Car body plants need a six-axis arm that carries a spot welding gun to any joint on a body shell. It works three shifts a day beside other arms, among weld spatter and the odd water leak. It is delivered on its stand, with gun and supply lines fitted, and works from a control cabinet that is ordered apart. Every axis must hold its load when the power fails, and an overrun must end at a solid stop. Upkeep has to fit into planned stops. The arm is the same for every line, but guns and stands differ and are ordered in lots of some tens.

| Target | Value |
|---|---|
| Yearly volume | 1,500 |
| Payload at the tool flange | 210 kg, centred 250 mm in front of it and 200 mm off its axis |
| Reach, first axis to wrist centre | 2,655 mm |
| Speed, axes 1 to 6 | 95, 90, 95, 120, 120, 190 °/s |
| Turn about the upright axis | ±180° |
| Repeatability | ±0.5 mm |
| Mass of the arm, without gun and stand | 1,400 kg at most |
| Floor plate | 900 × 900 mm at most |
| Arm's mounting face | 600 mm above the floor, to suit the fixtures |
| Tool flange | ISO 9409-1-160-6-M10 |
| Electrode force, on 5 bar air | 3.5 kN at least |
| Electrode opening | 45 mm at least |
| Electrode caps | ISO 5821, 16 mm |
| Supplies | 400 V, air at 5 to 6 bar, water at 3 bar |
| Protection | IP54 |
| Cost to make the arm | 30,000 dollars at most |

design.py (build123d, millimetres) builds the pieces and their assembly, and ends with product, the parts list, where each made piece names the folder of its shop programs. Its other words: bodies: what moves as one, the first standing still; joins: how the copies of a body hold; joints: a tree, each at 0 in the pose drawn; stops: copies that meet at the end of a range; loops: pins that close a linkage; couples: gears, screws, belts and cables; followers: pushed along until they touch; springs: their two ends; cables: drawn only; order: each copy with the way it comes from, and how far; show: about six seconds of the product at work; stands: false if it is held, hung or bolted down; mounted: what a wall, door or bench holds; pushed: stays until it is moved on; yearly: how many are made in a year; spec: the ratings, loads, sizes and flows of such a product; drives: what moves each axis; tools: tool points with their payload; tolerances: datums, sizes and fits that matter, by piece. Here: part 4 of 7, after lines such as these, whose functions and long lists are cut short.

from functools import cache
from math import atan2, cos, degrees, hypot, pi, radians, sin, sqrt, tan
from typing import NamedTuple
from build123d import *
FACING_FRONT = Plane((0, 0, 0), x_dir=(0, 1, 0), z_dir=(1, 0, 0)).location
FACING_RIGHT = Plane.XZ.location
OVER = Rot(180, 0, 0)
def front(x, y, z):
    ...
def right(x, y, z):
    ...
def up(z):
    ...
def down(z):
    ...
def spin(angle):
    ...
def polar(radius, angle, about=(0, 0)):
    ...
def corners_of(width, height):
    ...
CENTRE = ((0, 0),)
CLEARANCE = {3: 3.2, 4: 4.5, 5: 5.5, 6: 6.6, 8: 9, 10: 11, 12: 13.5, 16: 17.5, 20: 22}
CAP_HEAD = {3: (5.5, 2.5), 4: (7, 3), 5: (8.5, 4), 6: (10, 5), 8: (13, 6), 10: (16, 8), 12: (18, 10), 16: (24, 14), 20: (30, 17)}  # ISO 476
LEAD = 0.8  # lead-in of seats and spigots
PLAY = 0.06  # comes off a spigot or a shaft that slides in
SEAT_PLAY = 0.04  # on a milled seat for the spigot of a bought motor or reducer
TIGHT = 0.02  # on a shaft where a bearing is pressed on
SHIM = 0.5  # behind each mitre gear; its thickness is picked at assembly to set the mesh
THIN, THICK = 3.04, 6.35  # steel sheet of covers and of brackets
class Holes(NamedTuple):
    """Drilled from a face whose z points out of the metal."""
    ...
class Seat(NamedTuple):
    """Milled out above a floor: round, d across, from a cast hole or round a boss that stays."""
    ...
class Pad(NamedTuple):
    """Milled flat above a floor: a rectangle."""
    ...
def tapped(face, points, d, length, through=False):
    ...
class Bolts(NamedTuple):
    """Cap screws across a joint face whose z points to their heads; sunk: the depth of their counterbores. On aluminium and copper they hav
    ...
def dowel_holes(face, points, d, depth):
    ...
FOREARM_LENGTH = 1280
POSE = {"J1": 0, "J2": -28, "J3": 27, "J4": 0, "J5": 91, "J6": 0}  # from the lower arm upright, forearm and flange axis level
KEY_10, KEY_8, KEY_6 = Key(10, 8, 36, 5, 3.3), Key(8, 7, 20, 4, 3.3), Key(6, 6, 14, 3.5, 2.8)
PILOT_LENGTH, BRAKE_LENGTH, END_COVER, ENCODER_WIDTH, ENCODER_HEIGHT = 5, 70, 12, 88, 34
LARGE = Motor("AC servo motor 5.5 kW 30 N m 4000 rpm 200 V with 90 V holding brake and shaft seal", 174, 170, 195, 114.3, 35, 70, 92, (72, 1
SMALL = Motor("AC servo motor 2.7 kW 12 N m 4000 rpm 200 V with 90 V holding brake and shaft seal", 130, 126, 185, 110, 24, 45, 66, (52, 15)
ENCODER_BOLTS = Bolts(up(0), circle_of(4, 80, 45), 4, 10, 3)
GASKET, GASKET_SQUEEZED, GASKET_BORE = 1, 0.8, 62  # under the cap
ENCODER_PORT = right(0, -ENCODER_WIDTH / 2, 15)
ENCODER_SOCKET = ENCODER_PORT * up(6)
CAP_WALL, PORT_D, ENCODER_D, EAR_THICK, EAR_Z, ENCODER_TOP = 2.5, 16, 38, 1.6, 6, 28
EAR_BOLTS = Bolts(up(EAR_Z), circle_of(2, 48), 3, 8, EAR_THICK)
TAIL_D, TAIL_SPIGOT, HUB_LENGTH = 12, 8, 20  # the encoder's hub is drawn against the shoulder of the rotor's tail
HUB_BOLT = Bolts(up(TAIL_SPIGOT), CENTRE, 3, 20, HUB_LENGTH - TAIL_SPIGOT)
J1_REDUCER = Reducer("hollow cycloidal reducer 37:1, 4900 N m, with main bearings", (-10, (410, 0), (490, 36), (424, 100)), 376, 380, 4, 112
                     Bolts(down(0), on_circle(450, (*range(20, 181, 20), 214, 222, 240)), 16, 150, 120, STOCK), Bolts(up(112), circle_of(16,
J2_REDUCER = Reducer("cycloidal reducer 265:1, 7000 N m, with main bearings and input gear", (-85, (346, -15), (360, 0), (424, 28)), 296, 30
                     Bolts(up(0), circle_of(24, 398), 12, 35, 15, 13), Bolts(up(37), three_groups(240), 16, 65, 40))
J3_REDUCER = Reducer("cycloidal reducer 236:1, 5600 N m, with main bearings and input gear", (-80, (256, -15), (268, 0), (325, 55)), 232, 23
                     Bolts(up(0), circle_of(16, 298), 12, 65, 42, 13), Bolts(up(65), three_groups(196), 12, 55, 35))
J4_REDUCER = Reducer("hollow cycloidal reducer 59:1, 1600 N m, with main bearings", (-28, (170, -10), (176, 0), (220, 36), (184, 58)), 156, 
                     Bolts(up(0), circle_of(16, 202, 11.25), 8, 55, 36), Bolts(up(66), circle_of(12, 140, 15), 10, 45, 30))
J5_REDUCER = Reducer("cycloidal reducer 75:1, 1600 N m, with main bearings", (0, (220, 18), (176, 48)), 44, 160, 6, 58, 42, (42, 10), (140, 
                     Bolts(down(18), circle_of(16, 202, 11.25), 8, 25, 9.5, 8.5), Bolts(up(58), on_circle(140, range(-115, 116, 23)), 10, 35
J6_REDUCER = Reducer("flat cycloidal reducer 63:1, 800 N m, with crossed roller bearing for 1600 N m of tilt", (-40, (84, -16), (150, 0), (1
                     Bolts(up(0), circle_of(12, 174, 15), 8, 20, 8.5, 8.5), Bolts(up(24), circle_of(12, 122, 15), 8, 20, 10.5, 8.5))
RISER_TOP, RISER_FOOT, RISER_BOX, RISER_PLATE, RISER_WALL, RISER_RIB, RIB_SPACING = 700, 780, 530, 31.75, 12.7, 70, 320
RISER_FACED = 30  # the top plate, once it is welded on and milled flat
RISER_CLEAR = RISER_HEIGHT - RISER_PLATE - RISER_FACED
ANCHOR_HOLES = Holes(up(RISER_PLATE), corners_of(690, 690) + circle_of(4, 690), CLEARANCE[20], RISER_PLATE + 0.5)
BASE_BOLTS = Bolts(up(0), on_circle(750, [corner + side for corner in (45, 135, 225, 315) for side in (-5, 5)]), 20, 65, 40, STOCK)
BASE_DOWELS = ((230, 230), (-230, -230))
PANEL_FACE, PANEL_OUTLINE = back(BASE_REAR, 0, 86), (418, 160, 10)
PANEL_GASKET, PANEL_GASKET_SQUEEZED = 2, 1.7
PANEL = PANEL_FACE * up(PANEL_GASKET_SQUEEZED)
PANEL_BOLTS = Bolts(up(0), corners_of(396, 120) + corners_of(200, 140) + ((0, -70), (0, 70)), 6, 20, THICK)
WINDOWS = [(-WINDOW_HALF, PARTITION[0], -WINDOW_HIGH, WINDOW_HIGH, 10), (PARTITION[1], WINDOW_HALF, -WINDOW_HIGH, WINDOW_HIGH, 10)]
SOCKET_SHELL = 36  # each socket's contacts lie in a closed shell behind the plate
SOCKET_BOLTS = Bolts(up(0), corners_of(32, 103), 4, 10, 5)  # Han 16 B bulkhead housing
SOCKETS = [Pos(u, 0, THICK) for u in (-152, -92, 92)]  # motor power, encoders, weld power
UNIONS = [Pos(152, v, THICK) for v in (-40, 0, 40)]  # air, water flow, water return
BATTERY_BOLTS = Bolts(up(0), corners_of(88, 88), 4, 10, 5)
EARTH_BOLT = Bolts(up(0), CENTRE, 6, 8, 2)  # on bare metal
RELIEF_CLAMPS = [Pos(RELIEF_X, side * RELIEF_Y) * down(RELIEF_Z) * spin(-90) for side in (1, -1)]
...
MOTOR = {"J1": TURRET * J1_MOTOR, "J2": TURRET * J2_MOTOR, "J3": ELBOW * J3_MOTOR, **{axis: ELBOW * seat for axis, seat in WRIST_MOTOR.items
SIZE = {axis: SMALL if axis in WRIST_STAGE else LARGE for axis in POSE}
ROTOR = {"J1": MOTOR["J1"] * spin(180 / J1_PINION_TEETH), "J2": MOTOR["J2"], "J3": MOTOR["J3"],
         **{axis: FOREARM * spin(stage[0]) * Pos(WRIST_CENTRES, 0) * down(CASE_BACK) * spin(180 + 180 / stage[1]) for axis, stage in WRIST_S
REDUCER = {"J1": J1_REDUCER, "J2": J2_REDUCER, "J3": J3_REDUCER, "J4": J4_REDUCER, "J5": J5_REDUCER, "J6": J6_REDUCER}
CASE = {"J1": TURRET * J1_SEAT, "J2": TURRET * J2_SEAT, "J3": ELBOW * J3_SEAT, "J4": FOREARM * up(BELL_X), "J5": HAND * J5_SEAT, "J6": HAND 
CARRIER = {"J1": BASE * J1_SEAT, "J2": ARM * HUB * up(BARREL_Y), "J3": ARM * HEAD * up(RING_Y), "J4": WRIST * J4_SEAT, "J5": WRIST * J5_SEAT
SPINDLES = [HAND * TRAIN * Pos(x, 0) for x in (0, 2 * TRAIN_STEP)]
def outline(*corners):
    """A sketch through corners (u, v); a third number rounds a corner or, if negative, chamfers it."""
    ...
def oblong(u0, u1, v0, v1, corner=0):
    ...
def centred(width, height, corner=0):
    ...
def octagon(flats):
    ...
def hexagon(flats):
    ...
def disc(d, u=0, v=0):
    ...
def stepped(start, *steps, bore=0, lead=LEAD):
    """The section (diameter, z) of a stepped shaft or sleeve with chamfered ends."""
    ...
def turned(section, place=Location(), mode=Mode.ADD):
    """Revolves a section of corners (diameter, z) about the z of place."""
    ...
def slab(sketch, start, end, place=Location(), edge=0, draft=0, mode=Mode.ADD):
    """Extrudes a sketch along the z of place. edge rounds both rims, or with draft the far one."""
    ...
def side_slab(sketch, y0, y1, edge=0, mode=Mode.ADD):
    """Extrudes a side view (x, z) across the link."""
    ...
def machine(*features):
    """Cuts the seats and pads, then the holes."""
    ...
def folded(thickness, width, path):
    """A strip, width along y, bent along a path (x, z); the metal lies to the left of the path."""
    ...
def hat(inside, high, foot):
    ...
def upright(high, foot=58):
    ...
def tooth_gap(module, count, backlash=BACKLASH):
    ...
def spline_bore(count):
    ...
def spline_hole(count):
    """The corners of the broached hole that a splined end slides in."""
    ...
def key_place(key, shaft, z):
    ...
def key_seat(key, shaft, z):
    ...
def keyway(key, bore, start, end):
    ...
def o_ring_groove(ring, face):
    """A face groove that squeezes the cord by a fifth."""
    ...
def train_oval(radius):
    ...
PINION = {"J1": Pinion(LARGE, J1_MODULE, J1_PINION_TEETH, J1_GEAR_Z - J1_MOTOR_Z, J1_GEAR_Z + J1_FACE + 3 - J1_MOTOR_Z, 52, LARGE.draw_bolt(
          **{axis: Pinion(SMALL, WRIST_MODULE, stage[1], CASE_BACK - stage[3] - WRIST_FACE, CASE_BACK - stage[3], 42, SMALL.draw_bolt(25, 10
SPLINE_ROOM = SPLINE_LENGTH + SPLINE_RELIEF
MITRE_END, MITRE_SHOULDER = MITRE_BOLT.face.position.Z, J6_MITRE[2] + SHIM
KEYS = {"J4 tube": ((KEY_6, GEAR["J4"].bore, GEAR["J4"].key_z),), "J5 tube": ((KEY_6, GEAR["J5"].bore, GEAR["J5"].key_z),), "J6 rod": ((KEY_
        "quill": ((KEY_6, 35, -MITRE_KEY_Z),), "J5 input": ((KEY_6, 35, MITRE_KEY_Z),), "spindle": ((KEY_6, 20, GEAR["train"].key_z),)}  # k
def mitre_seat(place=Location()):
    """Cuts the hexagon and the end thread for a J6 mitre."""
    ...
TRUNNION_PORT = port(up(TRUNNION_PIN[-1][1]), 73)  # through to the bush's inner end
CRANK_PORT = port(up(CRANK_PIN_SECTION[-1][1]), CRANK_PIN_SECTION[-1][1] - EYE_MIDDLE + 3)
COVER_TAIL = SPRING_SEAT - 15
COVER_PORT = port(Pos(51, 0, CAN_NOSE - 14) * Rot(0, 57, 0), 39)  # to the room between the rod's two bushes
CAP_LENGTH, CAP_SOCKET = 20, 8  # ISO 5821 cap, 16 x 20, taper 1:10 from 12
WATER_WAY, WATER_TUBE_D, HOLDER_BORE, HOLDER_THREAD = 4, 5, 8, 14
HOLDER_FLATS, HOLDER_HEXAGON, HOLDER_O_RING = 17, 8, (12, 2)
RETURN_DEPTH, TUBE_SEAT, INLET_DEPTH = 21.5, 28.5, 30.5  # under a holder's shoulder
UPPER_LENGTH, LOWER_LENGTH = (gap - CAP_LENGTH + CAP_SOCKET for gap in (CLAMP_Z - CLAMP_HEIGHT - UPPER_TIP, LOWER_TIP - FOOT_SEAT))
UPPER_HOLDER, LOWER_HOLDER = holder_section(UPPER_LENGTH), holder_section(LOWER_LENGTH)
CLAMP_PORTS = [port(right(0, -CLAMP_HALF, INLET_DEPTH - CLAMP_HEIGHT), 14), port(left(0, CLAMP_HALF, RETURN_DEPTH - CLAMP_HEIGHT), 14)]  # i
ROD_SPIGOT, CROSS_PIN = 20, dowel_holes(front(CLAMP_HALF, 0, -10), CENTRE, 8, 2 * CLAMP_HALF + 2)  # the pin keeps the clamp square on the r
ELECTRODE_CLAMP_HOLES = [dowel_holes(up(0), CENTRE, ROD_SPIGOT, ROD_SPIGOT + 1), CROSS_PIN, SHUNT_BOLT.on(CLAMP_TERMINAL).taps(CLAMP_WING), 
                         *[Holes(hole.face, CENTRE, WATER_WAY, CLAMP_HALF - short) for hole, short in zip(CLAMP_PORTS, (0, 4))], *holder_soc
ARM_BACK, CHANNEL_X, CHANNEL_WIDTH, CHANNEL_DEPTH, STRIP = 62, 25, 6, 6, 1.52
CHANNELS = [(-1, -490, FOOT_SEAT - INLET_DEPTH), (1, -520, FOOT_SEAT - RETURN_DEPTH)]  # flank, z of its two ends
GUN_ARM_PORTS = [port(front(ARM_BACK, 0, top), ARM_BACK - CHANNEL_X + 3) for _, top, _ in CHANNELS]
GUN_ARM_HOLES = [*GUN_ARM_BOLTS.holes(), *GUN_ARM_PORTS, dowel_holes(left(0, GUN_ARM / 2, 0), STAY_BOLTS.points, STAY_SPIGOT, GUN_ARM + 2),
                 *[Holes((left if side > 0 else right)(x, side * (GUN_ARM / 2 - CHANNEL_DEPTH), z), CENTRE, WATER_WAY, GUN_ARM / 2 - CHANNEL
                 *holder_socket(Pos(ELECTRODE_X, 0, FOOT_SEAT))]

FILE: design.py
GUN_ARM_TOOLING = Holes(right(0, -GUN_ARM / 2, 0), ((2, -495), (0, -650), (0, -850)), 6.6, GUN_ARM + 1)  # it is screwed down through these
GUN_ARM_PAD = SECONDARY_Z - GUN_ARM_BOLTS.grip
GUN_ARM_LANDS = [(88, 185, SECONDARY_Z, 1), (94, 185, GUN_ARM_PAD, -1), (ELECTRODE_X - 16, ELECTRODE_X + 14, FOOT_SEAT, 1)]  # milled edges: from, to, z, the way they face


def gun_arm_outline():
    nose, heel = GUN_ARM_LANDS[2][:2]
    return outline((185, SECONDARY_Z), (185, GUN_ARM_PAD), (ARM_BACK, GUN_ARM_PAD, 30), (ARM_BACK, -540), (54, FOOT_SOLE, 8), (nose, FOOT_SOLE, 4), (nose, FOOT_SEAT), (heel, FOOT_SEAT), (heel + 12, FOOT_Z, 10),
                   (-14, FOOT_Z, 12), (-22, SECONDARY_Z, 50))


def channel_outline(top, low, width):
    half = width / 2
    return outline((CHANNEL_X - half, top + half, half), (CHANNEL_X + half, top + half, half), (CHANNEL_X + half, low - half, 14 + half), (ELECTRODE_X - half, low - half, half),
                   (ELECTRODE_X - half, low + half, half), (CHANNEL_X - half, low + half, 14 - half))


def make_gun_arm():
    with BuildPart() as arm:
        side_slab(gun_arm_outline(), -GUN_ARM / 2, GUN_ARM / 2)
        for side, top, low in CHANNELS:
            side_slab(channel_outline(top, low, CHANNEL_WIDTH), *sorted((side * GUN_ARM / 2, side * (GUN_ARM / 2 - CHANNEL_DEPTH))), mode=Mode.SUBTRACT)
        machine(GUN_ARM_TOOLING, *GUN_ARM_HOLES)
    return arm.part


def make_channel_strip():
    with BuildPart() as strip:
        slab(channel_outline(CHANNELS[0][1], (CHANNELS[0][2] + CHANNELS[1][2]) / 2, 22), 0, STRIP)
    return strip.part


def make_electrode_clamp():
    with BuildPart() as clamp:
        slab(centred(2 * CLAMP_HALF, 2 * CLAMP_HALF), -CLAMP_HEIGHT, 0)
        slab(oblong(-CLAMP_HALF, CLAMP_HALF, SHUNT_Y - CLAMP_HALF, 0), -CLAMP_WING, 0)
        machine(*ELECTRODE_CLAMP_HOLES)
    return clamp.part


def electrode_holder(section):
    with BuildPart() as holder:
        turned(section)
        slab(disc(24) - hexagon(HOLDER_FLATS), CAP_SOCKET + 2, CAP_SOCKET + 2 + HOLDER_HEXAGON, mode=Mode.SUBTRACT)
    return holder.part


def make_upper_holder():
    return electrode_holder(UPPER_HOLDER)


def make_lower_holder():
    return electrode_holder(LOWER_HOLDER)


def water_tube(holder_length):
    """From its seat to just short of the holder's tip: the water strikes the cap, and runs back round the tube."""
    with BuildPart() as tube:
        slab(disc(WATER_TUBE_D) - disc(WATER_WAY), 0, TUBE_SEAT + holder_length - 1)
    return tube.part


def make_upper_water_tube():
    return water_tube(UPPER_LENGTH)


def make_lower_water_tube():
    return water_tube(LOWER_LENGTH)


# ================================================================ plate, sheet and tube
RISER_FACE = Pad(up(0), RISER_TOP + 12, RISER_TOP + 12, RISER_PLATE - RISER_FACED)
RISER_HOLES = [dowel_holes(up(0), BASE_DOWELS, 16, RISER_FACED + 3), EARTH_BOLT.on(RISER_EARTH).taps()]


def riser_top_blank():
    with BuildPart() as blank:
        slab(centred(RISER_TOP, RISER_TOP, 20) - disc(400), -RISER_FACED, RISER_PLATE - RISER_FACED)
    return blank.part


def make_riser_top():
    with BuildPart() as plate:
        add(riser_top_blank())
        machine(RISER_FACE, BASE_BOLTS.taps(RISER_FACED), *RISER_HOLES)
    return plate.part


def riser_foot_blank():
    with BuildPart() as blank:
        slab(centred(RISER_FOOT, RISER_FOOT, 20) - disc(400), 0, RISER_PLATE)
    return blank.part


def make_riser_foot():
    with BuildPart() as plate:
        add(riser_foot_blank())
        machine(ANCHOR_HOLES)
    return plate.part


def make_riser_wall():
    with BuildPart() as wall:
        slab(oblong(-RISER_BOX / 2, RISER_BOX / 2 - RISER_WALL, 0, RISER_CLEAR), -RISER_WALL, 0)
    return wall.part


def make_riser_rib():
    with BuildPart() as rib:
        slab(outline((0, 0, -12), (RISER_RIB + 20, 0), (RISER_RIB, RISER_CLEAR), (0, RISER_CLEAR, -12)), -RISER_WALL / 2, RISER_WALL / 2)
    return rib.part


def make_connector_plate():
    with BuildPart() as plate:
        add(connector_plate_blank())
        machine(*CONNECTOR_PLATE_HOLES)
    return plate.part


CONNECTOR_PLATE_HOLES = [*[SOCKET_BOLTS.on(place).taps(THICK) for place in SOCKETS], BATTERY_BOLTS.on(up(THICK)).taps(THICK), EARTH_BOLT.on(PLATE_EARTH).taps(THICK)]


def connector_plate_blank():
    with BuildPart() as blank:
        slab(centred(*PANEL_OUTLINE), 0, THICK)
        for place in SOCKETS:
            slab(centred(36, 86, 3), -THICK, 0, place, mode=Mode.SUBTRACT)
        slab(centred(78, 78, 8), 0, THICK, mode=Mode.SUBTRACT)
        machine(*PANEL_BOLTS.holes(), *[Holes(place, CENTRE, 20.5, THICK + 1) for place in UNIONS])
    return blank.part


def make_panel_gasket():
    with BuildPart() as gasket:
        slab(centred(*PANEL_OUTLINE), 0, PANEL_GASKET)
        for window in WINDOWS:
            slab(oblong(*window), 0, PANEL_GASKET, mode=Mode.SUBTRACT)
        machine(*PANEL_BOLTS.holes())
    return gasket.part


POST_GUARD_FOLD, CLAMP_FOLD, ARM_COVER_FOLD = hat(240, 135, 36), hat(CLAMP_WIDE, CLAMP_HIGH, 32), hat(76, SLEEVE_D + 2, 28)
MOTOR_GUARD_FOLD, STAND_FOLD, HARNESS_BRACKET_FOLD, DRESS_BRACKET_FOLD = ((-42, 152), (-42, 0), (14, 0)), upright(168), upright(132), upright(60)


def make_post_guard():
    with BuildPart() as guard:
        folded(THIN, 40, POST_GUARD_FOLD)
        machine(*POST_GUARD_BOLTS.holes(), Holes(up(POST_GUARD_FOLD[2][1] + THIN), ((-16, 0), (16, 0)), 9, THIN + 1))
    return guard.part


def make_motor_guard():
    with BuildPart() as guard:
        folded(THIN, 140, MOTOR_GUARD_FOLD)
        machine(*MOTOR_GUARD_BOLTS.holes())
    return guard.part


REAR_BRACKET_FOLD, REAR_TIE = upright(50, 44), 22


def make_rear_bracket():
    with BuildPart() as bracket:
        folded(THIN, 60, REAR_BRACKET_FOLD)
        for side in (-1, 1):  # slots for the tie
            slab(Pos(side * 17, REAR_TIE) * centred(17, 7, 3), -1, THIN + 1, FACING_FRONT, mode=Mode.SUBTRACT)
        machine(*REAR_BRACKET_BOLTS.holes())
    return bracket.part


def make_tie_plate():
    low, high = TIE_PLATE_EDGE, TIE_PLATE_EDGE + 30
    with BuildPart() as plate:
        slab(outline((-75, low, 6), (75, low, 6), (75, high, 6), (60, high + 25, 10), (60, 658, 6), (20, 658, 6), (20, high, 15), (-75, high, 6)), 0, THIN)
        machine(*TIE_PLATE_BOLTS.holes(), Holes(up(THIN), ((-TIE_X, low + 12), (TIE_X, low + 12)), 9, THIN + 1))
    return plate.part


def make_side_cover():
    with BuildPart() as cover:
        slab(outline((-120, -160, 6), (70, -160, 6), (70, 150, 6), (-68, 150, 6), (-68, 30, 10), (-120, -50, 6)), 0, THIN)
        machine(*SIDE_COVER_BOLTS.holes())
    return cover.part


def make_cable_clamp():
    with BuildPart() as clamp:
        folded(THIN, 40, CLAMP_FOLD)
        machine(*CLAMP_BOLTS.holes())
    return clamp.part


def make_arm_cover():
    with BuildPart() as cover:
        folded(THIN, 200, ARM_COVER_FOLD)
        machine(*ARM_COVER_BOLTS.holes())
    return cover.part


ELBOW_SOCKETS = [Pos(u, v, THIN) for u, v in ((-35, 10), (35, 19), (35, -19))]


def make_elbow_panel():
    with BuildPart() as panel:
        slab(centred(182, 118, 6), 0, THIN)
        machine(*ELBOW_PANEL_BOLTS.holes(), *[Holes(place, CENTRE, 20.5, THIN + 1) for place in ELBOW_SOCKETS])
    return panel.part


def make_gear_cover():
    with BuildPart() as cover:
        slab(train_oval(TRAIN_RADIUS), 0, THICK)
        machine(Holes(up(THICK), TRAIN_LONG_BOLTS.points + TRAIN_COVER_BOLTS.points, CLEARANCE[6], THICK + 1))
    return cover.part


def cheek_plate_blank():
    with BuildPart() as blank:
        slab(outline((-16, -45, 8), (100, -86, 8), (152, -86, 8), (152, 46, 8), (-16, 46, 8)), 0, THICK)
        machine(*CHEEK_PLATE_BOLTS.holes())
    return blank.part


def clamp_stand_blank():
    with BuildPart() as blank:
        folded(THICK, 50, STAND_FOLD)
        machine(*FOOT_BOLTS.holes())
    return blank.part


def harness_bracket_blank():
    with BuildPart() as blank:
        folded(THICK, 130, HARNESS_BRACKET_FOLD)
        machine(*WIDE_FOOT_BOLTS.holes())
    return blank.part


def dress_bracket_blank():
    with BuildPart() as blank:
        folded(THICK, 80, DRESS_BRACKET_FOLD)
        slab(outline((40, 40), (40, 62, 10), (0, 104, 15), (-245, 104, 8), (-245, -30, 8), (-185, -30, 8), (-185, 40, 10)), 0, THICK, FACING_FRONT)
        machine(*WIDE_FOOT_BOLTS.holes())
    return blank.part


def dress_plate_blank():
    with BuildPart() as blank:
        slab(outline((-50, -72, 10), (110, -72, 30), (300, -20, 10), (300, 200, 10), (215, 200, 10), (190, 72, 30), (-50, 72, 10)), 0, THICK)
        machine(*DRESS_PLATE_BOLTS.holes())
    return blank.part


def hose_plate_blank():
    with BuildPart() as blank:
        slab(oblong(142, 269, -62, 62, 10), PLATE_TOP, PLATE_TOP + THICK)
        machine(*HOSE_PLATE_BOLTS.holes())
    return blank.part


def with_clamp_taps(blank, place):
    with BuildPart() as bracket:
        add(blank)
        machine(CLAMP_BOLTS.on(place).taps(THICK))
    return bracket.part


def make_cheek_plate():
    return with_clamp_taps(cheek_plate_blank(), CHEEK_PLATE_CLAMP)


def make_clamp_stand():
    return with_clamp_taps(clamp_stand_blank(), STAND_CLAMP)


def make_harness_bracket():
    return with_clamp_taps(harness_bracket_blank(), HARNESS_BRACKET_CLAMP)


def make_dress_bracket():
    return with_clamp_taps(dress_bracket_blank(), DRESS_BRACKET_CLAMP)


def make_dress_plate():
    return with_clamp_taps(dress_plate_blank(), DRESS_PLATE_CLAMP)


def make_hose_plate():
    return with_clamp_taps(hose_plate_blank(), HOSE_PLATE_CLAMP)


BRACE_LENGTH = (THICK + GALLOWS_HEIGHT - BRACE_Z) / sin(radians(BRACE_ANGLE))


def make_gallows_foot():
    with BuildPart() as foot:
        slab(centred(92, 38, 6), 0, THICK)
        machine(*GALLOWS_BOLTS.holes(), Holes(up(THICK), CENTRE, 8, THICK + 1))
    return foot.part


def square_tube(length):
    with BuildPart() as tube:
        slab(centred(GALLOWS_TUBE, GALLOWS_TUBE) - centred(GALLOWS_TUBE - 2 * GALLOWS_WALL, GALLOWS_TUBE - 2 * GALLOWS_WALL), 0, length)
    return tube.part


def make_gallows_post():
    return square_tube(GALLOWS_HEIGHT)


def make_gallows_boom():
    return square_tube(GALLOWS_REACH)


def make_gallows_brace():
    foot, head = BRACE / 2 * tan(radians(BRACE_ANGLE)), BRACE / 2 / tan(radians(BRACE_ANGLE))
    with BuildPart() as brace:
        side_slab(outline((-foot, -BRACE / 2), (BRACE_LENGTH + head, -BRACE / 2), (BRACE_LENGTH - head, BRACE / 2), (foot, BRACE / 2)), -BRACE / 2, BRACE / 2)
    return brace.part


# ================================================================ encoder cap
def encoder_cap_skin():
    with BuildPart() as skin:
        slab(centred(ENCODER_WIDTH, ENCODER_WIDTH, -22), 0, ENCODER_BOLTS.grip)
        slab(centred(74, 74, -26), 0, ENCODER_HEIGHT, edge=3.5, draft=2)
        slab(oblong(-14, 14, -52, -25), 0, 30, edge=3.5, draft=2)
        slab(centred(40, 80), 0, 20, ENCODER_PORT, mode=Mode.SUBTRACT)
    return skin.part


def encoder_cap_room():
    with BuildPart() as room:
        slab(centred(74 - 2 * CAP_WALL, 74 - 2 * CAP_WALL, -24.5), 0, ENCODER_HEIGHT - CAP_WALL, edge=1.2, draft=2)
        slab(oblong(CAP_WALL - 14, 14 - CAP_WALL, CAP_WALL - ENCODER_WIDTH / 2, -25), 0, 30 - CAP_WALL, edge=1.2, draft=1.5)
    return room.part


def make_encoder_cap():
    with BuildPart() as cap:
        add(encoder_cap_skin())
        add(encoder_cap_room(), mode=Mode.SUBTRACT)
        machine(*ENCODER_BOLTS.holes(), Holes(ENCODER_PORT, CENTRE, PORT_D, 5, flat=True))
    return cap.part


GASKET_OUTLINE = centred(ENCODER_WIDTH, ENCODER_WIDTH, -22)


def make_encoder_gasket():
    with BuildPart() as gasket:
        slab(GASKET_OUTLINE - disc(GASKET_BORE), 0, GASKET)
        machine(*ENCODER_BOLTS.holes())
    return gasket.part


# ================================================================ bought parts
def cap_screw(d, length):
    head, key = CAP_HEAD[d]
    with BuildPart() as screw:
        turned([(0, -length), (d, -length, -0.6), (d, 0), (head, 0), (head, d, -d / 10), (0, d)])
        slab(hexagon(key), 0.45 * d, d, mode=Mode.SUBTRACT)
    return screw.part


def plain(section):
    with BuildPart() as part:
        turned(section)
    return part.part


def dowel(d, length):
    return plain(stepped(0, (d, length), lead=d / 10))


BEARING = {"6002": (15, 32, 9), "6004": (20, 42, 12), "6011": (55, 90, 18), "6209": (45, 85, 19), "6807": (35, 47, 7), "6811": (55, 72, 9), "6826": (130, 165, 18), "6902": (15, 28, 7)}


def bearing_rings(code):
    bore, outside, width = BEARING[code]
    race = bore + 0.32 * (outside - bore)

    def track(play):
        low, high = width / 3 - play / 2, 2 * width / 3 + play / 2
        return [(race + play + rib, z) for rib, z in ((0, 0), (0, low), (3, low), (3, high), (0, high), (0, width))]

    return plain([(bore, 0), *track(0), (bore, width)]), plain([(outside, 0, -0.3), (outside, width, -0.3), *track(0.1)[::-1]])


def lip_seal(bore, outside, width):
    """DIN 3760 A, as moulded: its jacket is pressed into the bore, and the shaft spreads its lip."""
    jacket, lip = outside + 0.3, bore - 0.11 * (outside - bore)
    return plain([(bore + 3, 0), (jacket, 0, -0.5), (jacket, width), (outside - 3, width), (outside - 3, 1.5), (bore + 6, 1.5), (bore + 4, width - 1), (lip, width - 2)])


def o_ring(bore, cord):
    with BuildPart() as ring:
        Torus((bore + cord) / 2, cord / 2)
    return ring.part


def cover_o_ring():
    """As it lies in the oval groove."""
    with BuildPart() as ring:
        path = train_oval(sum(COVER_GROOVE) / 2).outer_wire()
        sweep(Plane(path @ 0, z_dir=path % 0).location * disc(COVER_CORD), path)
    return ring.part


def snap_ring(groove, bore):
    with BuildPart() as ring:
        slab(disc(groove[0]) - disc(bore) - oblong(0, 30, -4, 4), 0, groove[1] - 0.1)
    return ring.part


def needle_cup(race, outside):
    return plain(stepped(0, (outside + TIGHT, 12), bore=race + 0.04, lead=0.4))


def wave_spring():
    """Three waves, bent a little higher than the gap they sit in."""
    thick, height = 0.7, WAVE_SPRING + 0.3
    with BuildPart() as ring:
        for first in range(0, 360, 60):
            rims = [Edge.make_spline([(*polar(d / 2, angle), (WAVE_SPRING - thick + (height - thick) * sin(radians(3 * angle))) / 2) for angle in range(first, first + 61, 10)]) for d in (74, 84)]
            add(Solid.extrude(Face.make_surface_from_curves(*rims), (0, 0, thick)))
    return ring.part


def grease_plug():
    with BuildPart() as plug:
        turned(stepped(-8, (10, 0), lead=0.5))
        slab(hexagon(5), -4, 0, mode=Mode.SUBTRACT)
    return plug.part


def grease_nipple():
    with BuildPart() as nipple:
        turned([(0, -5.5), (10, -5.5, -0.5), (10, 2), (5, 2), (5, 9), (6.5, 10.5), (4, 14), (0, 14)])
        slab(hexagon(11), 1.5, 6)
    return nipple.part


NIPPLE_LENGTH = 24


def hose_nipple():
    with BuildPart() as nipple:
        turned(stepped(-10, (10, 2), (6.5, NIPPLE_LENGTH - 6), (7.5, NIPPLE_LENGTH), lead=0.5))
        slab(hexagon(12), 1.5, 6.5)
        slab(disc(4.5), -10, NIPPLE_LENGTH, mode=Mode.SUBTRACT)
    return nipple.part


def shunt_lug():
    with BuildPart() as lug:
        slab(oblong(-15, LUG_REACH, -SHUNT_WIDTH / 2, SHUNT_WIDTH / 2, 3), 0, SHUNT_THICK)
        machine(*SHUNT_BOLT.holes())
    return lug.part


def earth_lug():
    with BuildPart() as lug:
        slab(oblong(-6, 6, -6, 22, 5), 0, EARTH_BOLT.grip)
        slab(oblong(-3, 3, 12, 22), 0, 6)
        machine(*EARTH_BOLT.holes())
    return lug.part


def parallel_key(key):
    with BuildPart() as part:
        slab(centred(key.width, key.length, key.width / 2), 0, key.height)
    return part.part


def motor_stator(m):
    with BuildPart() as stator:
        slab(octagon(m.body), BRAKE_LENGTH, m.length, edge=1)
        slab(centred(42, 42, 4), -16, 0, m.power_socket)
        slab(disc(POWER_PLUG[0]), -POWER_PLUG[1], 0, m.power_socket, mode=Mode.SUBTRACT)
        turned(stepped(BRAKE_LENGTH, (m.shaft + 0.1, BRAKE_LENGTH + 4), (m.core + 2, m.length - 30), (m.shaft + 0.1, m.length), lead=0), mode=Mode.SUBTRACT)
        slab(disc(m.bearing[0]), m.bearing_z[1], m.bearing_z[1] + m.bearing[1], mode=Mode.SUBTRACT)
        machine(m.cover_bolts.taps())
    return stator.part


def motor_brake(m):
    """The flange, with the brake behind it."""
    with BuildPart() as brake:
        slab(centred(m.flange, m.flange, -10), 0, m.bolts.grip)
        slab(octagon(m.body), m.bolts.grip - 1, BRAKE_LENGTH, edge=1)
        turned(stepped(-PILOT_LENGTH, (m.pilot - PLAY, 5)))
        slab(centred(26, 26, 3), -6, 0, m.brake_socket)
        slab(disc(BRAKE_PLUG[0]), -BRAKE_PLUG[1], 0, m.brake_socket, mode=Mode.SUBTRACT)
        turned(stepped(-10, (m.shaft + 0.1, 40), (m.core + 12, 48), (m.shaft + 0.1, BRAKE_LENGTH), lead=0), mode=Mode.SUBTRACT)
        slab(disc(m.bearing[0]), m.bearing_z[0], m.bearing_z[0] + m.bearing[1], mode=Mode.SUBTRACT)
        o_ring_groove(m.o_ring, up(0))
        machine(*m.bolts.holes())
    return brake.part


def motor_bearing(m):
    return plain(stepped(0, m.bearing, bore=m.shaft + 0.04, lead=0.5))


def end_cover_taps(m):
    return ENCODER_BOLTS.on(m.encoder_seat).taps(END_COVER), EAR_BOLTS.on(m.encoder_seat).taps()


def motor_end_cover(m):
    with BuildPart() as cover:
        slab(octagon(m.body) - disc(14), m.length, m.length + END_COVER, edge=1.5)
        for u, v in EAR_BOLTS.points:
            slab(disc(7, u, v), -1, EAR_Z, m.encoder_seat)
        if m is LARGE:  # guard over the encoder's plug
            slab(oblong(-24, 24, -1, 36) - oblong(-18, 18, -2, 31), 52, 60, m.encoder_seat * FACING_RIGHT)
        machine(*end_cover_taps(m), *m.cover_bolts.holes())
    return cover.part


def rotor_taps(m):
    return tapped(down(-m.shaft_length), CENTRE, m.end_screw, 28), HUB_BOLT.on(m.encoder_seat).taps()


def motor_rotor(m):
    """Shaft, brake disc, magnet core and the tail that turns the encoder."""
    tail = m.length + END_COVER
    with BuildPart() as rotor:
        turned(stepped(-m.shaft_length, (m.shaft, 40.1), (m.core + 10, 47.9), (m.shaft, BRAKE_LENGTH + 5), (m.core, m.length - 31), (m.shaft, m.length - 1), (TAIL_D, tail), (TAIL_SPIGOT - TIGHT, tail + TAIL_SPIGOT)))
        key_seat(m.key, m.shaft, m.key_z)
        machine(*rotor_taps(m))
    return rotor.part


def encoder_case():
    with BuildPart() as case:
        turned(stepped(EAR_Z, (ENCODER_D, ENCODER_TOP), lead=0.5))
        slab(centred(56, 12, 4), EAR_Z, EAR_Z + EAR_THICK)
        turned(stepped(0, (TAIL_D + 0.1, 13.8), (33, 16.2), (TAIL_D + 0.1, ENCODER_TOP), lead=0), mode=Mode.SUBTRACT)
        machine(*EAR_BOLTS.holes())
    return case.part

def encoder_disc():
    with BuildPart() as hub:
        turned(stepped(0, (TAIL_D, 14), (32, 16), (TAIL_D, HUB_LENGTH), bore=CLEARANCE[HUB_BOLT.d], lead=0.2))
        machine(Seat(down(TAIL_SPIGOT + 0.5), TAIL_SPIGOT, TAIL_SPIGOT + 0.5, fit=True))
    return hub.part


def angled_plug(d, spigot, stand, reach):
    """Its spigot points to -z; the lead leaves along x, at z = stand."""
    with BuildPart() as plug:
        turned(stepped(-spigot, (d, 0), (d + 10, 8), (d + 6, stand + d / 2 + 4), lead=1))
        turned(stepped(0, (d + 2, reach - 10), (d - 2, reach), lead=1), front(0, 0, stand))
    return plug.part


POWER_PLUG, ENCODER_PLUG, BRAKE_PLUG = (26, 12, 26, 52), (14, 8, 20, 30), (12, 8, 17, 26)


def carrier_section(r, gap):
    """The carrier, with the band where its two cycloid discs roll in the case's ring of pins."""
    first, last = r.bearings[2], r.bearings[-1] + r.bearings[1]
    return stepped(r.rear - gap, (r.carrier - PLAY + 2 * gap, first - gap), (r.carrier + 4 + 2 * gap, last + gap), (r.carrier - PLAY + 2 * gap, r.out + gap), bore=0 if gap else r.bore, lead=0 if gap else LEAD)


def mounting_face(r):
    return r.case_bolts.face if r is J5_REDUCER else up(0)


def reducer_case(r, *features):
    with BuildPart() as case:
        turned(stepped(r.case[0], *[(d - PLAY * (d == r.spigot), end) for d, end in r.case[1:]], bore=r.inlet, lead=0.5))
        turned(carrier_section(r, 0.05), mode=Mode.SUBTRACT)
        slab(disc(r.seal[1]), r.seal_floor, r.case[-1][1], mode=Mode.SUBTRACT)
        o_ring_groove(r.o_ring, mounting_face(r))
        if r is J5_REDUCER:
            slab(disc(150), 0, 2, mode=Mode.SUBTRACT)
            o_ring_groove(J5_COVER_O_RING, up(0))
        machine(*features)
    return case.part


CARRIER_O_RING = {"J1": (119, 2), "J2": (204, 3), "J3": (166, 3), "J4": (100, 3), "J5": (100, 3)}


def reducer_carrier(axis, *features):
    r = REDUCER[axis]
    with BuildPart() as carrier:
        turned(carrier_section(r, 0))
        slab(disc(r.pocket[0]), r.rear, r.pocket[1], mode=Mode.SUBTRACT)
        for z in r.bearings[2:]:
            slab(disc(r.carrier + 10) - disc(r.bearings[0]), z, z + r.bearings[1], mode=Mode.SUBTRACT)
        if axis in CARRIER_O_RING:
            o_ring_groove(CARRIER_O_RING[axis], down(r.out))
        machine(r.carrier_bolts.taps(), *features)
    return carrier.part


def main_bearing(r):
    return plain(stepped(0, (r.carrier + 4, r.bearings[1]), bore=r.bearings[0], lead=0.5))


J1_INPUT_FACE = down(SKIRT_Z - J1_GEAR_Z)
DRAW_BOLT = {**{axis: pinion.bolt for axis, pinion in PINION.items()}, "J2": LARGE.draw_bolt(80, 58), "J3": LARGE.draw_bolt(120, 98)}


def j1_input():
    with BuildPart() as sleeve:
        turned(stepped(SKIRT_Z - J1_GEAR_Z - 4, (126 - PLAY, SKIRT_Z - J1_GEAR_Z), (190, 3.9), (151.9, 41.9), bore=J1_REDUCER.bore))
        machine(J1_GEAR_BOLTS.on(J1_INPUT_FACE).taps())
    return sleeve.part


def input_gear(bolt):
    """The reducer's own input gear, on a large motor's shaft."""
    floor = -LARGE.shaft_length
    with BuildPart() as gear:
        turned([*stepped(floor - bolt.grip, (36, floor - 12), (55, -8), bore=11)[:-1], (LARGE.shaft, -8, -LEAD), (LARGE.shaft, floor), (11, floor)])
        keyway(LARGE.key, LARGE.shaft, floor + 6, -8)
    return gear.part


def j4_input():
    """It floats between the carrier and the tube's shoulder."""
    start, count = J4_TUBE_END - SPLINE_ROOM - BELL_X + 0.5, SPLINE_TEETH["J4"]
    with BuildPart() as sleeve:
        turned(stepped(start, (70, J4_REDUCER.rear - 0.1), (59.9, 20), bore=spline_bore(count)))
        slab(outline(*spline_hole(count)), start, start + SPLINE_ROOM + 2, mode=Mode.SUBTRACT)
    return sleeve.part


def j5_input():
    with BuildPart() as shaft:
        turned(stepped(J5_MITRE[1], (35 + 2 * TIGHT, J5_MITRE[2] + SHIM), (41.9, 126)))
        key_seat(*KEYS["J5 input"][0])
    return shaft.part


def j6_input():
    with BuildPart() as shaft:
        turned(stepped(MITRE_END, (MITRE_CORNERS, MITRE_SHOULDER), (20, 84), lead=0.5))
        mitre_seat()
    return shaft.part


def mitre_gear(pitch, nose, heel, hub, bore, key, count, driver):
    """One of a lapped pair; its teeth run toward the origin. The driver has a tooth along x, the follower a gap."""
    half, rise, drilled = pitch / 2, pitch / count / sqrt(2), bore if key else bore - 1
    gap = Plane((0, 0, pitch), x_dir=(1, 0, -1), z_dir=(1, 0, 1)).location * tooth_gap(pitch / count, count * sqrt(2))
    cut = Solid.make_loft([gap.outer_wire().scale(size, about=(0, 0, 0)) for size in (0.55, 1.05)], ruled=True)
    with BuildPart() as gear:
        turned([(drilled, nose), (2 * nose * (half + rise) / (half - rise), nose), (pitch + 2 * rise, half - rise), (pitch - 8, half + 4), (hub, half + 4), (hub, heel), (drilled, heel, (drilled - bore - 1) / 2)])
        add([spin((k + driver / 2) * 360 / count) * cut for k in range(count)], mode=Mode.SUBTRACT)
        if key:
            keyway(key, bore, nose, heel)
        else:
            slab(hexagon(bore), nose, heel, mode=Mode.SUBTRACT)
    return gear.part


def shim(mitre, bore, outside):
    return plain(stepped(mitre[2], (outside, mitre[2] + SHIM), bore=bore + 0.1, lead=0))


def panel_socket():
    with BuildPart() as socket:
        slab(centred(45, 114, 5), 0, SOCKET_BOLTS.grip)
        slab(centred(43, 92, 5), 1, 29)
        slab(centred(34, 84, 3), -SOCKET_SHELL, 0)
        slab(oblong(-5, 28, -47.5, 47.5, 3) - oblong(-10, 24, -45.5, 45.5), 14, 23)  # locking lever
        slab(centred(34, 80, 2), 16, 29, mode=Mode.SUBTRACT)
        machine(*SOCKET_BOLTS.holes())
    return socket.part


def bulkhead_union():
    with BuildPart() as union:
        turned(stepped(-22, (18, -14), (20, 26), lead=1))
        slab(hexagon(24), 0, 8)
        slab(disc(9), -22, 26, mode=Mode.SUBTRACT)
    return union.part


CELLS = corners_of(36, 36)
LID_BOLTS = Bolts(up(BATTERY_BOLTS.grip + 5), ((-43, 0), (43, 0)), 4, 10, 3)


def battery_box():
    with BuildPart() as box:
        slab(centred(100, 100, 6), 0, BATTERY_BOLTS.grip)
        slab(centred(96, 76, 8), 1, BATTERY_BOLTS.grip + 5)
        slab(centred(76, 76, 8), -55, 0)
        machine(*BATTERY_BOLTS.holes(), LID_BOLTS.taps(10), Holes(LID_BOLTS.face, CELLS, 34.4, 61.5, flat=True))
    return box.part


def battery_lid():
    with BuildPart() as lid:
        slab(centred(96, 76, 8), 0, LID_BOLTS.grip, LID_BOLTS.face)
        machine(*LID_BOLTS.holes())
    return lid.part


def transformer():
    with BuildPart() as unit:
        slab(oblong(70, 205, -GUN_HALF, GUN_HALF, 5), -297, -150)
        turned(stepped(0, (104, 40), (70, 58), lead=4), front(200, 0, -218))
        slab(oblong(78, 195, -70, 70, 8), -372, -320)
        slab(oblong(92, 188, -20, 20, 3), SECONDARY_Z, -140)
        slab(oblong(62, 98, SHUNT_Y - SHUNT_WIDTH / 2, SHUNT_Y + SHUNT_WIDTH / 2, 3), SECONDARY_Z, -335)
        machine(*[bolts.taps() for bolts in TRANSFORMER_BOLTS], GUN_ARM_BOLTS.taps(), SHUNT_BOLT.on(TERMINAL).taps())
    return unit.part


def transformer_frame():
    with BuildPart() as frame:
        slab(oblong(68, 209, 1 - GUN_HALF, GUN_HALF - 1, 5) - oblong(92, 188, -20, 20, 3), 0, 23)
    return frame.part


CYLINDER_FACE, CYLINDER_LENGTH = GUN_BOTTOM + GUN_PLATE, 190
STROKE, CAP_WEAR = UPPER_TIP - LOWER_TIP, 10  # the cylinder has both


def cylinder_barrel():
    with BuildPart() as barrel:
        slab(Pos(ELECTRODE_X, 0) * centred(114, 114, 12), CYLINDER_FACE, CYLINDER_FACE + CYLINDER_LENGTH, edge=2)
        slab(disc(55, ELECTRODE_X), CYLINDER_FACE - 105, CYLINDER_FACE)
        turned(stepped(CYLINDER_FACE - 130, (32.1, CYLINDER_FACE + 40 - CAP_WEAR), (100, CYLINDER_FACE + 70 + STROKE), lead=0), Pos(ELECTRODE_X, 0), Mode.SUBTRACT)
        machine(CYLINDER_BOLTS.taps())
    return barrel.part


def valve():
    with BuildPart() as block:
        slab(oblong(155, 200, -102, -60, 3), GUN_TOP - 66, GUN_TOP)
        machine(VALVE_BOLTS.taps())
    return block.part


def cylinder_rod():
    with BuildPart() as rod:
        turned(stepped(CLAMP_Z - ROD_SPIGOT, (ROD_SPIGOT - SEAT_PLAY, CLAMP_Z), (32, CYLINDER_FACE + 40 + STROKE), (99.9, CYLINDER_FACE + 70 + STROKE)))
        machine(CROSS_PIN._replace(face=up(CLAMP_Z) * CROSS_PIN.face))
    return rod.part


EQUALISER_FLOOR = GUN_TOP - EQUALISER_LENGTH + 18
EQUALISER_PISTON = EQUALISER_FLOOR + EQUALISER_CLOSED + EQUALISER_STROKE - (GUN_TOP - SLIDE_TOP - LINK)


def equaliser_barrel():
    with BuildPart() as barrel:
        slab(Pos(EQUALISER_X, 0) * centred(76, 76, 6), GUN_TOP - EQUALISER_LENGTH, GUN_TOP)
        turned(stepped(GUN_TOP - EQUALISER_LENGTH, (16.1, EQUALISER_FLOOR), (63, EQUALISER_FLOOR + 15 + EQUALISER_STROKE), lead=0), Pos(EQUALISER_X, 0), Mode.SUBTRACT)
        machine(EQUALISER_BOLTS.taps())
    return barrel.part


def equaliser_rod():
    with BuildPart() as rod:
        turned(stepped(SLIDE_TOP + LINK, (16, EQUALISER_PISTON), (62.9, EQUALISER_PISTON + 15), lead=0.5), Pos(EQUALISER_X, 0))
        machine(LINK_ROD_BOLT.taps())
    return rod.part


def stay_nut():
    with BuildPart() as nut:
        slab(hexagon(18) - disc(STAY_BOLTS.d), 0, NUT)
    return nut.part


BUFFER, ELBOW_BUFFER = ([(0, -14), (10, -14, -0.6), (10, 0), (d, 0), (d - 4, high, 6), (0, high)] for d, high in ((50, BUFFER_HEIGHT), (ELBOW_BUFFER_D, ELBOW_BUFFER_HEIGHT)))
SPRING_ANCHOR = stepped(0, (ANCHOR_D + 0.08, TAIL_THICK), (ANCHOR_D, ANCHOR_NECK - 1), (4, ANCHOR_NECK + 1), (ANCHOR_D, 30), lead=0.5)
GROMMET = stepped(-3, (GROMMET_D + 8, 0), (GROMMET_D + 2, 14), bore=7)
PIPE_BUSH = [(PIPE_BORE - 6, -14, -1), (PIPE_BORE + 0.4, -14, -1), (PIPE_BORE + 0.4, 0), (PIPE_D - 1, 0), (PIPE_D - 1, 5, 1), (PIPE_BORE - 6, 5, 5)]
ROUND_SOCKET = stepped(-12, (20, 0), (34, 26), (28, 48), lead=1)
ENCODER_INLET = [*stepped(-8, (PORT_D + 0.08, 0), (21, 6), lead=0.5)[:-1], (14, 6), (14, -2), (0, -2)]


def lock_nut():
    with BuildPart() as nut:
        slab(hexagon(24) - disc(20), -THIN - 4, -THIN)
    return nut.part


# ================================================================ where the copies go
CARRIED_BY = {"J1": "turret", "J2": "turret", "J3": "elbow", "J4": "elbow", "J5": "elbow", "J6": "elbow"}
LARGE_AXES, SMALL_AXES = ("J1", "J2", "J3"), ("J4", "J5", "J6")
PLUG_TURN = {"J1": -90, "J2": 180, "J3": 180, "J4": 90, "J5": 90, "J6": 90}
ENCODERS = {axis: MOTOR[axis] * SIZE[axis].encoder_seat for axis in POSE}
ENCODER_CAPS = {axis: seat * up(GASKET_SQUEEZED) for axis, seat in ENCODERS.items()}
POWER_PLUGS = {axis: MOTOR[axis] * SIZE[axis].power_socket * spin(PLUG_TURN[axis]) for axis in POSE}
BRAKE_PLUGS = {axis: MOTOR[axis] * SIZE[axis].brake_socket * spin(180 if axis in LARGE_AXES else 90) for axis in POSE}
ENCODER_PLUGS = {axis: ENCODER_CAPS[axis] * ENCODER_SOCKET * spin(180 if axis in LARGE_AXES else 90) for axis in POSE}
STANDS = [("turret", TURRET * TURRET_STAND), *[("arm", ARM * place) for place in ARM_STANDS]]
HARNESS_CLAMPS = [("turret", TURRET * CHEEK_PLATE * CHEEK_PLATE_CLAMP), *[("arm", ARM * place) for place in ARM_CLAMPS], ("elbow", ELBOW * HARNESS_BRACKET * HARNESS_BRACKET_CLAMP)]
DRESS_CLAMPS = [*[(body, place * STAND_CLAMP) for body, place in STANDS], ("elbow", ELBOW * DRESS_BRACKET * DRESS_BRACKET_CLAMP), ("elbow", ELBOW * DRESS_PLATE * DRESS_PLATE_CLAMP), ("gun", GUN * HOSE_PLATE_CLAMP)]
BASE_CLAMPS = [("base", BASE * place) for place in RELIEF_CLAMPS]
CLAMPS = HARNESS_CLAMPS + DRESS_CLAMPS + BASE_CLAMPS
EARTH_LUGS = [BASE * place for place in (PANEL * PLATE_EARTH, *BASE_EARTHS, RISER_EARTH)]
RISER_SIDES = [GROUND * spin(90 * k) * right(0, -RISER_BOX / 2, RISER_PLATE) for k in range(4)]
BOOM = ELBOW * GALLOWS * spin(GALLOWS_TURN)
EYE = ROD * Rot(0, -90, 0) * FACING_RIGHT
QUILL_AT, STUB_AT = (SHAFT[axis] * up(FOREARM_LENGTH) for axis in ("J5", "J6"))
J5_INPUT, J6_INPUT = WRIST * right(0, 0, 0), HAND * front(2 * TRAIN_STEP, 0, 0)
UPPER_CAP, LOWER_CAP = GUN * Pos(ELECTRODE_X, 0, UPPER_TIP), GUN * Pos(ELECTRODE_X, 0) * down(LOWER_TIP)
ELECTRODE_CLAMP = GUN * Pos(ELECTRODE_X, 0, CLAMP_Z)
FRAME_DOWELS = [("gun body", GUN * side * Pos(u, v, -12)) for side, points in SHELF_DOWELS + SLIDE_DOWELS for u, v in points]
STAY_NUTS = [GUN * STAY_BOLTS.face * Pos(u, v) * OVER for u, v in STAY_BOLTS.points]
STAY_WASHERS = [*[head * up(-STAY_WASHER) for head in STAY_BOLTS.on(GUN).places()], *STAY_NUTS]

# (body, place) of each copy
GREASE_PLUGS = [(body, frame * hole.face * Pos(u, v)) for body, frame, holes in (("turret", TURRET, TURRET_PLUGS), ("arm", ARM, ARM_PLUGS), ("elbow", ELBOW, [*ELBOW_PLUGS, BELLY_PLUG]), ("elbow", FOREARM, FOREARM_PLUGS),
                                                                                ("hand", CASE["J5"], [J5_COVER_PLUG]), ("hand", HAND, [HAND_PLUG]), ("base", BASE, [OUTLET_PLUG]), ("elbow", ELBOW, [TIE_HOLES]))
                for hole in holes for u, v in hole.points]
NIPPLES = [*[("gun body", GUN * hole.face) for hole in GUN_ARM_PORTS], *[("electrode", ELECTRODE_CLAMP * hole.face) for hole in CLAMP_PORTS],
           ("base", CARRIER["J1"] * J1_OUTLET.face), ("base", BASE * OUTLET_PLUG.face * down(-OUTLET_PLUG.tap_depth))]
SHUNT_LUGS = [("gun body", GUN * TERMINAL), ("electrode", ELECTRODE_CLAMP * CLAMP_TERMINAL)]
LARGE_SHIMS = [("J5 shaft", QUILL_AT * OVER), ("J5 input", J5_INPUT)]
SMALL_SHIMS = [("J6 shaft", STUB_AT * OVER), ("upper spindle", SPINDLES[0]), ("lower spindle", SPINDLES[1]), ("J6 input", J6_INPUT)]
SMALL_WASHERS = [*[("elbow", FOREARM * KEEPER_BOLTS.face * Pos(u, v)) for u, v in KEEPER_BOLTS.points], *[(body, place * down(J6_MITRE[1])) for body, place in SMALL_SHIMS]]
POSTS = [GUN * Pos(x, y) for x, y in POST_POINTS]
BUSH_MOUTHS = [*[("can", CAN * face, "Balancer can-1") for face in CAN_BOSSES], ("can", CAN * up(CAN_NOSE) * spin(90), "Can cover-1"), *[("rod", EYE * face * spin(90), "Rod eye-1") for face in (up(EYE_WIDTH / 2), down(-EYE_WIDTH / 2))],
               *[("gun body", post * face, "Slide block-1") for post in POSTS for face in (up(SLIDE_TOP), down(SLIDE_BOTTOM))]]  # and the piece that they are in
PIN_SEALS = [(body, mouth * OVER) for body, mouth, _ in BUSH_MOUTHS]
BUSHES = [*[(body, mouth * up(-BUSH_SEAT)) for body, mouth, _ in BUSH_MOUTHS], ("can", CAN * up(COVER_TAIL) * spin(90))]
GREASE_NIPPLES = [*[("turret", TURRET * place * TRUNNION_PORT.face) for place in TRUNNIONS], ("arm", ARM * CRANK_PIN * CRANK_PORT.face), ("can", CAN * COVER_PORT.face), *[("gun body", GUN * hole.face) for hole in SLIDE_PORTS]]
KEY_PLACES = {
    KEY_10: [(f"{axis} rotor", ROTOR[axis] * key_place(KEY_10, LARGE.shaft, LARGE.key_z)) for axis in LARGE_AXES],
    KEY_8: [(f"{axis} rotor", ROTOR[axis] * key_place(KEY_8, SMALL.shaft, SMALL.key_z)) for axis in SMALL_AXES],
    KEY_6: [*[(f"{axis} shaft", SHAFT[axis] * key_place(*key)) for axis, shaft in zip(SMALL_AXES, ("J4 tube", "J5 tube", "J6 rod")) for key in KEYS[shaft]],
            ("J5 shaft", QUILL_AT * key_place(*KEYS["quill"][0])), ("J5 input", J5_INPUT * key_place(*KEYS["J5 input"][0])),
            ("upper spindle", SPINDLES[0] * key_place(*KEYS["spindle"][0])), ("lower spindle", SPINDLES[1] * key_place(*KEYS["spindle"][0]))],
}
# (body of the inner ring, body of the outer ring, place)
BEARING_PLACES = {
    "6826": [("centre gear", "turret", TURRET * up(J1_BEARING_Z))],
    "6011": [("J4 shaft", "elbow", FOREARM * up(J4_BEARING_X)), ("J1 rotor", "turret", TURRET * Pos(0, J1_MOTOR_Y, PINION_BEARING_Z))],
    "6807": [("J5 shaft", "J4 shaft", FOREARM * up(J5_BEARING_X))],
    "6002": [("J6 shaft", "elbow", FOREARM * up(ROD_START))],
    "6209": [("J5 shaft", "wrist", QUILL_AT * up(z)) for z in QUILL_BEARINGS],
    "6902": [("J6 shaft", "J5 shaft", QUILL_AT * up(STUB_BEARINGS[0]))],
    "6811": [("hand", "wrist", SPINDLES[0] * up(BARREL_END - 16))],
    "6004": [(body, "hand", place * up(z)) for body, place in zip(("upper spindle", "lower spindle"), SPINDLES) for z in (SNOUT_END, TRAIN_FLOOR - 12)],
}
O_RING_PLACES = {
    LARGE.o_ring: [(CARRIED_BY[axis], MOTOR[axis]) for axis in LARGE_AXES],
    SMALL.o_ring: [("elbow", MOTOR[axis]) for axis in SMALL_AXES],
    J1_REDUCER.o_ring: [("turret", CASE["J1"])],
    J2_REDUCER.o_ring: [("turret", CASE["J2"])],
    J3_REDUCER.o_ring: [("elbow", CASE["J3"])],
    J4_REDUCER.o_ring: [("elbow", CASE["J4"]), ("hand", CASE["J5"] * mounting_face(J5_REDUCER))],
    J6_REDUCER.o_ring: [("hand", CASE["J6"])],
    **{CARRIER_O_RING[axes[0]]: [(body, CARRIER[axis] * down(REDUCER[axis].out)) for axis in axes] for body, *axes in (("base", "J1"), ("arm", "J2"), ("arm", "J3"), ("wrist", "J4", "J5"))},
    SNOUT_O_RING: [("hand", SPINDLES[1] * down(TRAIN_WALL))],
    FOREARM_O_RING: [("elbow", FOREARM * up(CASE_FRONT))],
    J5_COVER_O_RING: [("hand", CASE["J5"])],
    HOLDER_O_RING: [("electrode", ELECTRODE_CLAMP * up(1.2 - CLAMP_HEIGHT)), ("gun body", GUN * Pos(ELECTRODE_X, 0) * down(FOOT_SEAT - 1.2))],
}
# (body, screws) of each screwed joint: class 12.9, tightened to torque on threadlocker, which the balancer's own threads get too.
# The torque of class 8.8 is for those with washers, and for those of the motors, covers and brackets on aluminium (M8: 18 kN, half of what strips its thread)
FASTENINGS = {
    "base": ("base", BASE_BOLTS.on(BASE)),
    "connector plate": ("base", PANEL_BOLTS.on(BASE * PANEL)),
    **{f"socket {k}": ("base", SOCKET_BOLTS.on(BASE * PANEL * place)) for k, place in enumerate(SOCKETS, 1)},
    "battery box": ("base", BATTERY_BOLTS.on(BASE * PANEL * up(THICK))),
    "battery lid": ("base", LID_BOLTS.on(BASE * PANEL * up(THICK))),
    **{f"earth {k}": ("base", EARTH_BOLT.on(place)) for k, place in enumerate(EARTH_LUGS, 1)},
    "stop pin": ("base", STOP_BOLT.on(BASE * STOP_PIN)),
    "stop screws": ("base", STOP_SCREWS.on(BASE)),
    "post guard": ("base", POST_GUARD_BOLTS.on(BASE * POST_GUARD)),

    "pipe": ("base", PIPE_BOLTS.on(CARRIER["J1"])),
    **{f"{axis} case": (body, REDUCER[axis].case_bolts.on(CASE[axis])) for axis, body in zip(POSE, ("turret", "turret", "elbow", "elbow", "hand", "hand"))},
    **{f"{axis} carrier": (body, REDUCER[axis].carrier_bolts.on(CARRIER[axis])) for axis, body in zip(POSE, ("base", "arm", "arm", "wrist", "wrist", "gun"))},
    "J1 case, low": ("turret", J1_LOW_BOLTS.on(CASE["J1"])),
    "centre gear": ("centre gear", J1_GEAR_BOLTS.on(TURRET * up(J1_GEAR_Z))),
    **{f"{axis} motor": (CARRIED_BY[axis], (J3_MOTOR_BOLTS if axis == "J3" else SIZE[axis].bolts).on(MOTOR[axis])) for axis in POSE},
    **{f"{axis} end cover": (CARRIED_BY[axis], SIZE[axis].cover_bolts.on(MOTOR[axis])) for axis in POSE},
    **{f"{axis} cap": (CARRIED_BY[axis], ENCODER_BOLTS.on(ENCODER_CAPS[axis])) for axis in POSE},
    **{f"{axis} encoder": (CARRIED_BY[axis], EAR_BOLTS.on(ENCODERS[axis])) for axis in POSE},
    **{f"{axis} encoder hub": (f"{axis} rotor", HUB_BOLT.on(ENCODERS[axis])) for axis in POSE},
    **{f"{axis} draw bolt": (f"{axis} rotor", DRAW_BOLT[axis].on(ROTOR[axis])) for axis in POSE},
    **{f"trunnion {k}": ("turret", TRUNNION_BOLTS.on(TURRET * place)) for k, place in enumerate(TRUNNIONS, 1)},
    "motor guard": ("turret", MOTOR_GUARD_BOLTS.on(TURRET * MOTOR_GUARD)),
    "side cover": ("turret", SIDE_COVER_BOLTS.on(TURRET * SIDE_COVER)),
    "cheek plate": ("turret", CHEEK_PLATE_BOLTS.on(TURRET * CHEEK_PLATE)),
    "tie plate": ("turret", TIE_PLATE_BOLTS.on(TURRET * TIE_PLATE)),
    "rear bracket": ("turret", REAR_BRACKET_BOLTS.on(TURRET * REAR_BRACKET)),
    "can cover": ("can", CAN_BOLTS.on(CAN)),
    "can cap": ("can", CAP_BOLTS.on(CAN)),
    "crank pin": ("arm", CRANK_BOLTS.on(ARM * CRANK_PIN)),
    "arm cover": ("arm", ARM_COVER_BOLTS.on(ARM * ARM_COVER)),
    "forearm": ("elbow", FOREARM_BOLTS.on(FOREARM)),
    "keepers": ("elbow", KEEPER_BOLTS.on(FOREARM)),
    "elbow panel": ("elbow", ELBOW_PANEL_BOLTS.on(ELBOW * ELBOW_PANEL)),
    "harness bracket": ("elbow", WIDE_FOOT_BOLTS.on(ELBOW * HARNESS_BRACKET)),
    "dress bracket": ("elbow", WIDE_FOOT_BOLTS.on(ELBOW * DRESS_BRACKET)),
    "dress plate": ("elbow", DRESS_PLATE_BOLTS.on(ELBOW * DRESS_PLATE)),
    "gallows": ("elbow", GALLOWS_BOLTS.on(ELBOW * GALLOWS)),
    "J5 cover": ("hand", J5_COVER_BOLTS.on(CASE["J5"])),
    "gear case": ("hand", TRAIN_LONG_BOLTS.on(SPINDLES[0])),
    "gear cover": ("hand", TRAIN_COVER_BOLTS.on(SPINDLES[0])),
    **{body: (body, SPINDLE_BOLT.on(place)) for body, place in zip(("upper spindle", "lower spindle"), SPINDLES)},
    **{f"mitre {k}": (body, MITRE_BOLT.on(place)) for k, (body, place) in enumerate(SMALL_SHIMS, 1)},
    "adapter": ("gun", TOOL_BOLTS.on(GUN)),
    "gun": ("gun", GUN_BOLTS.on(GUN)),
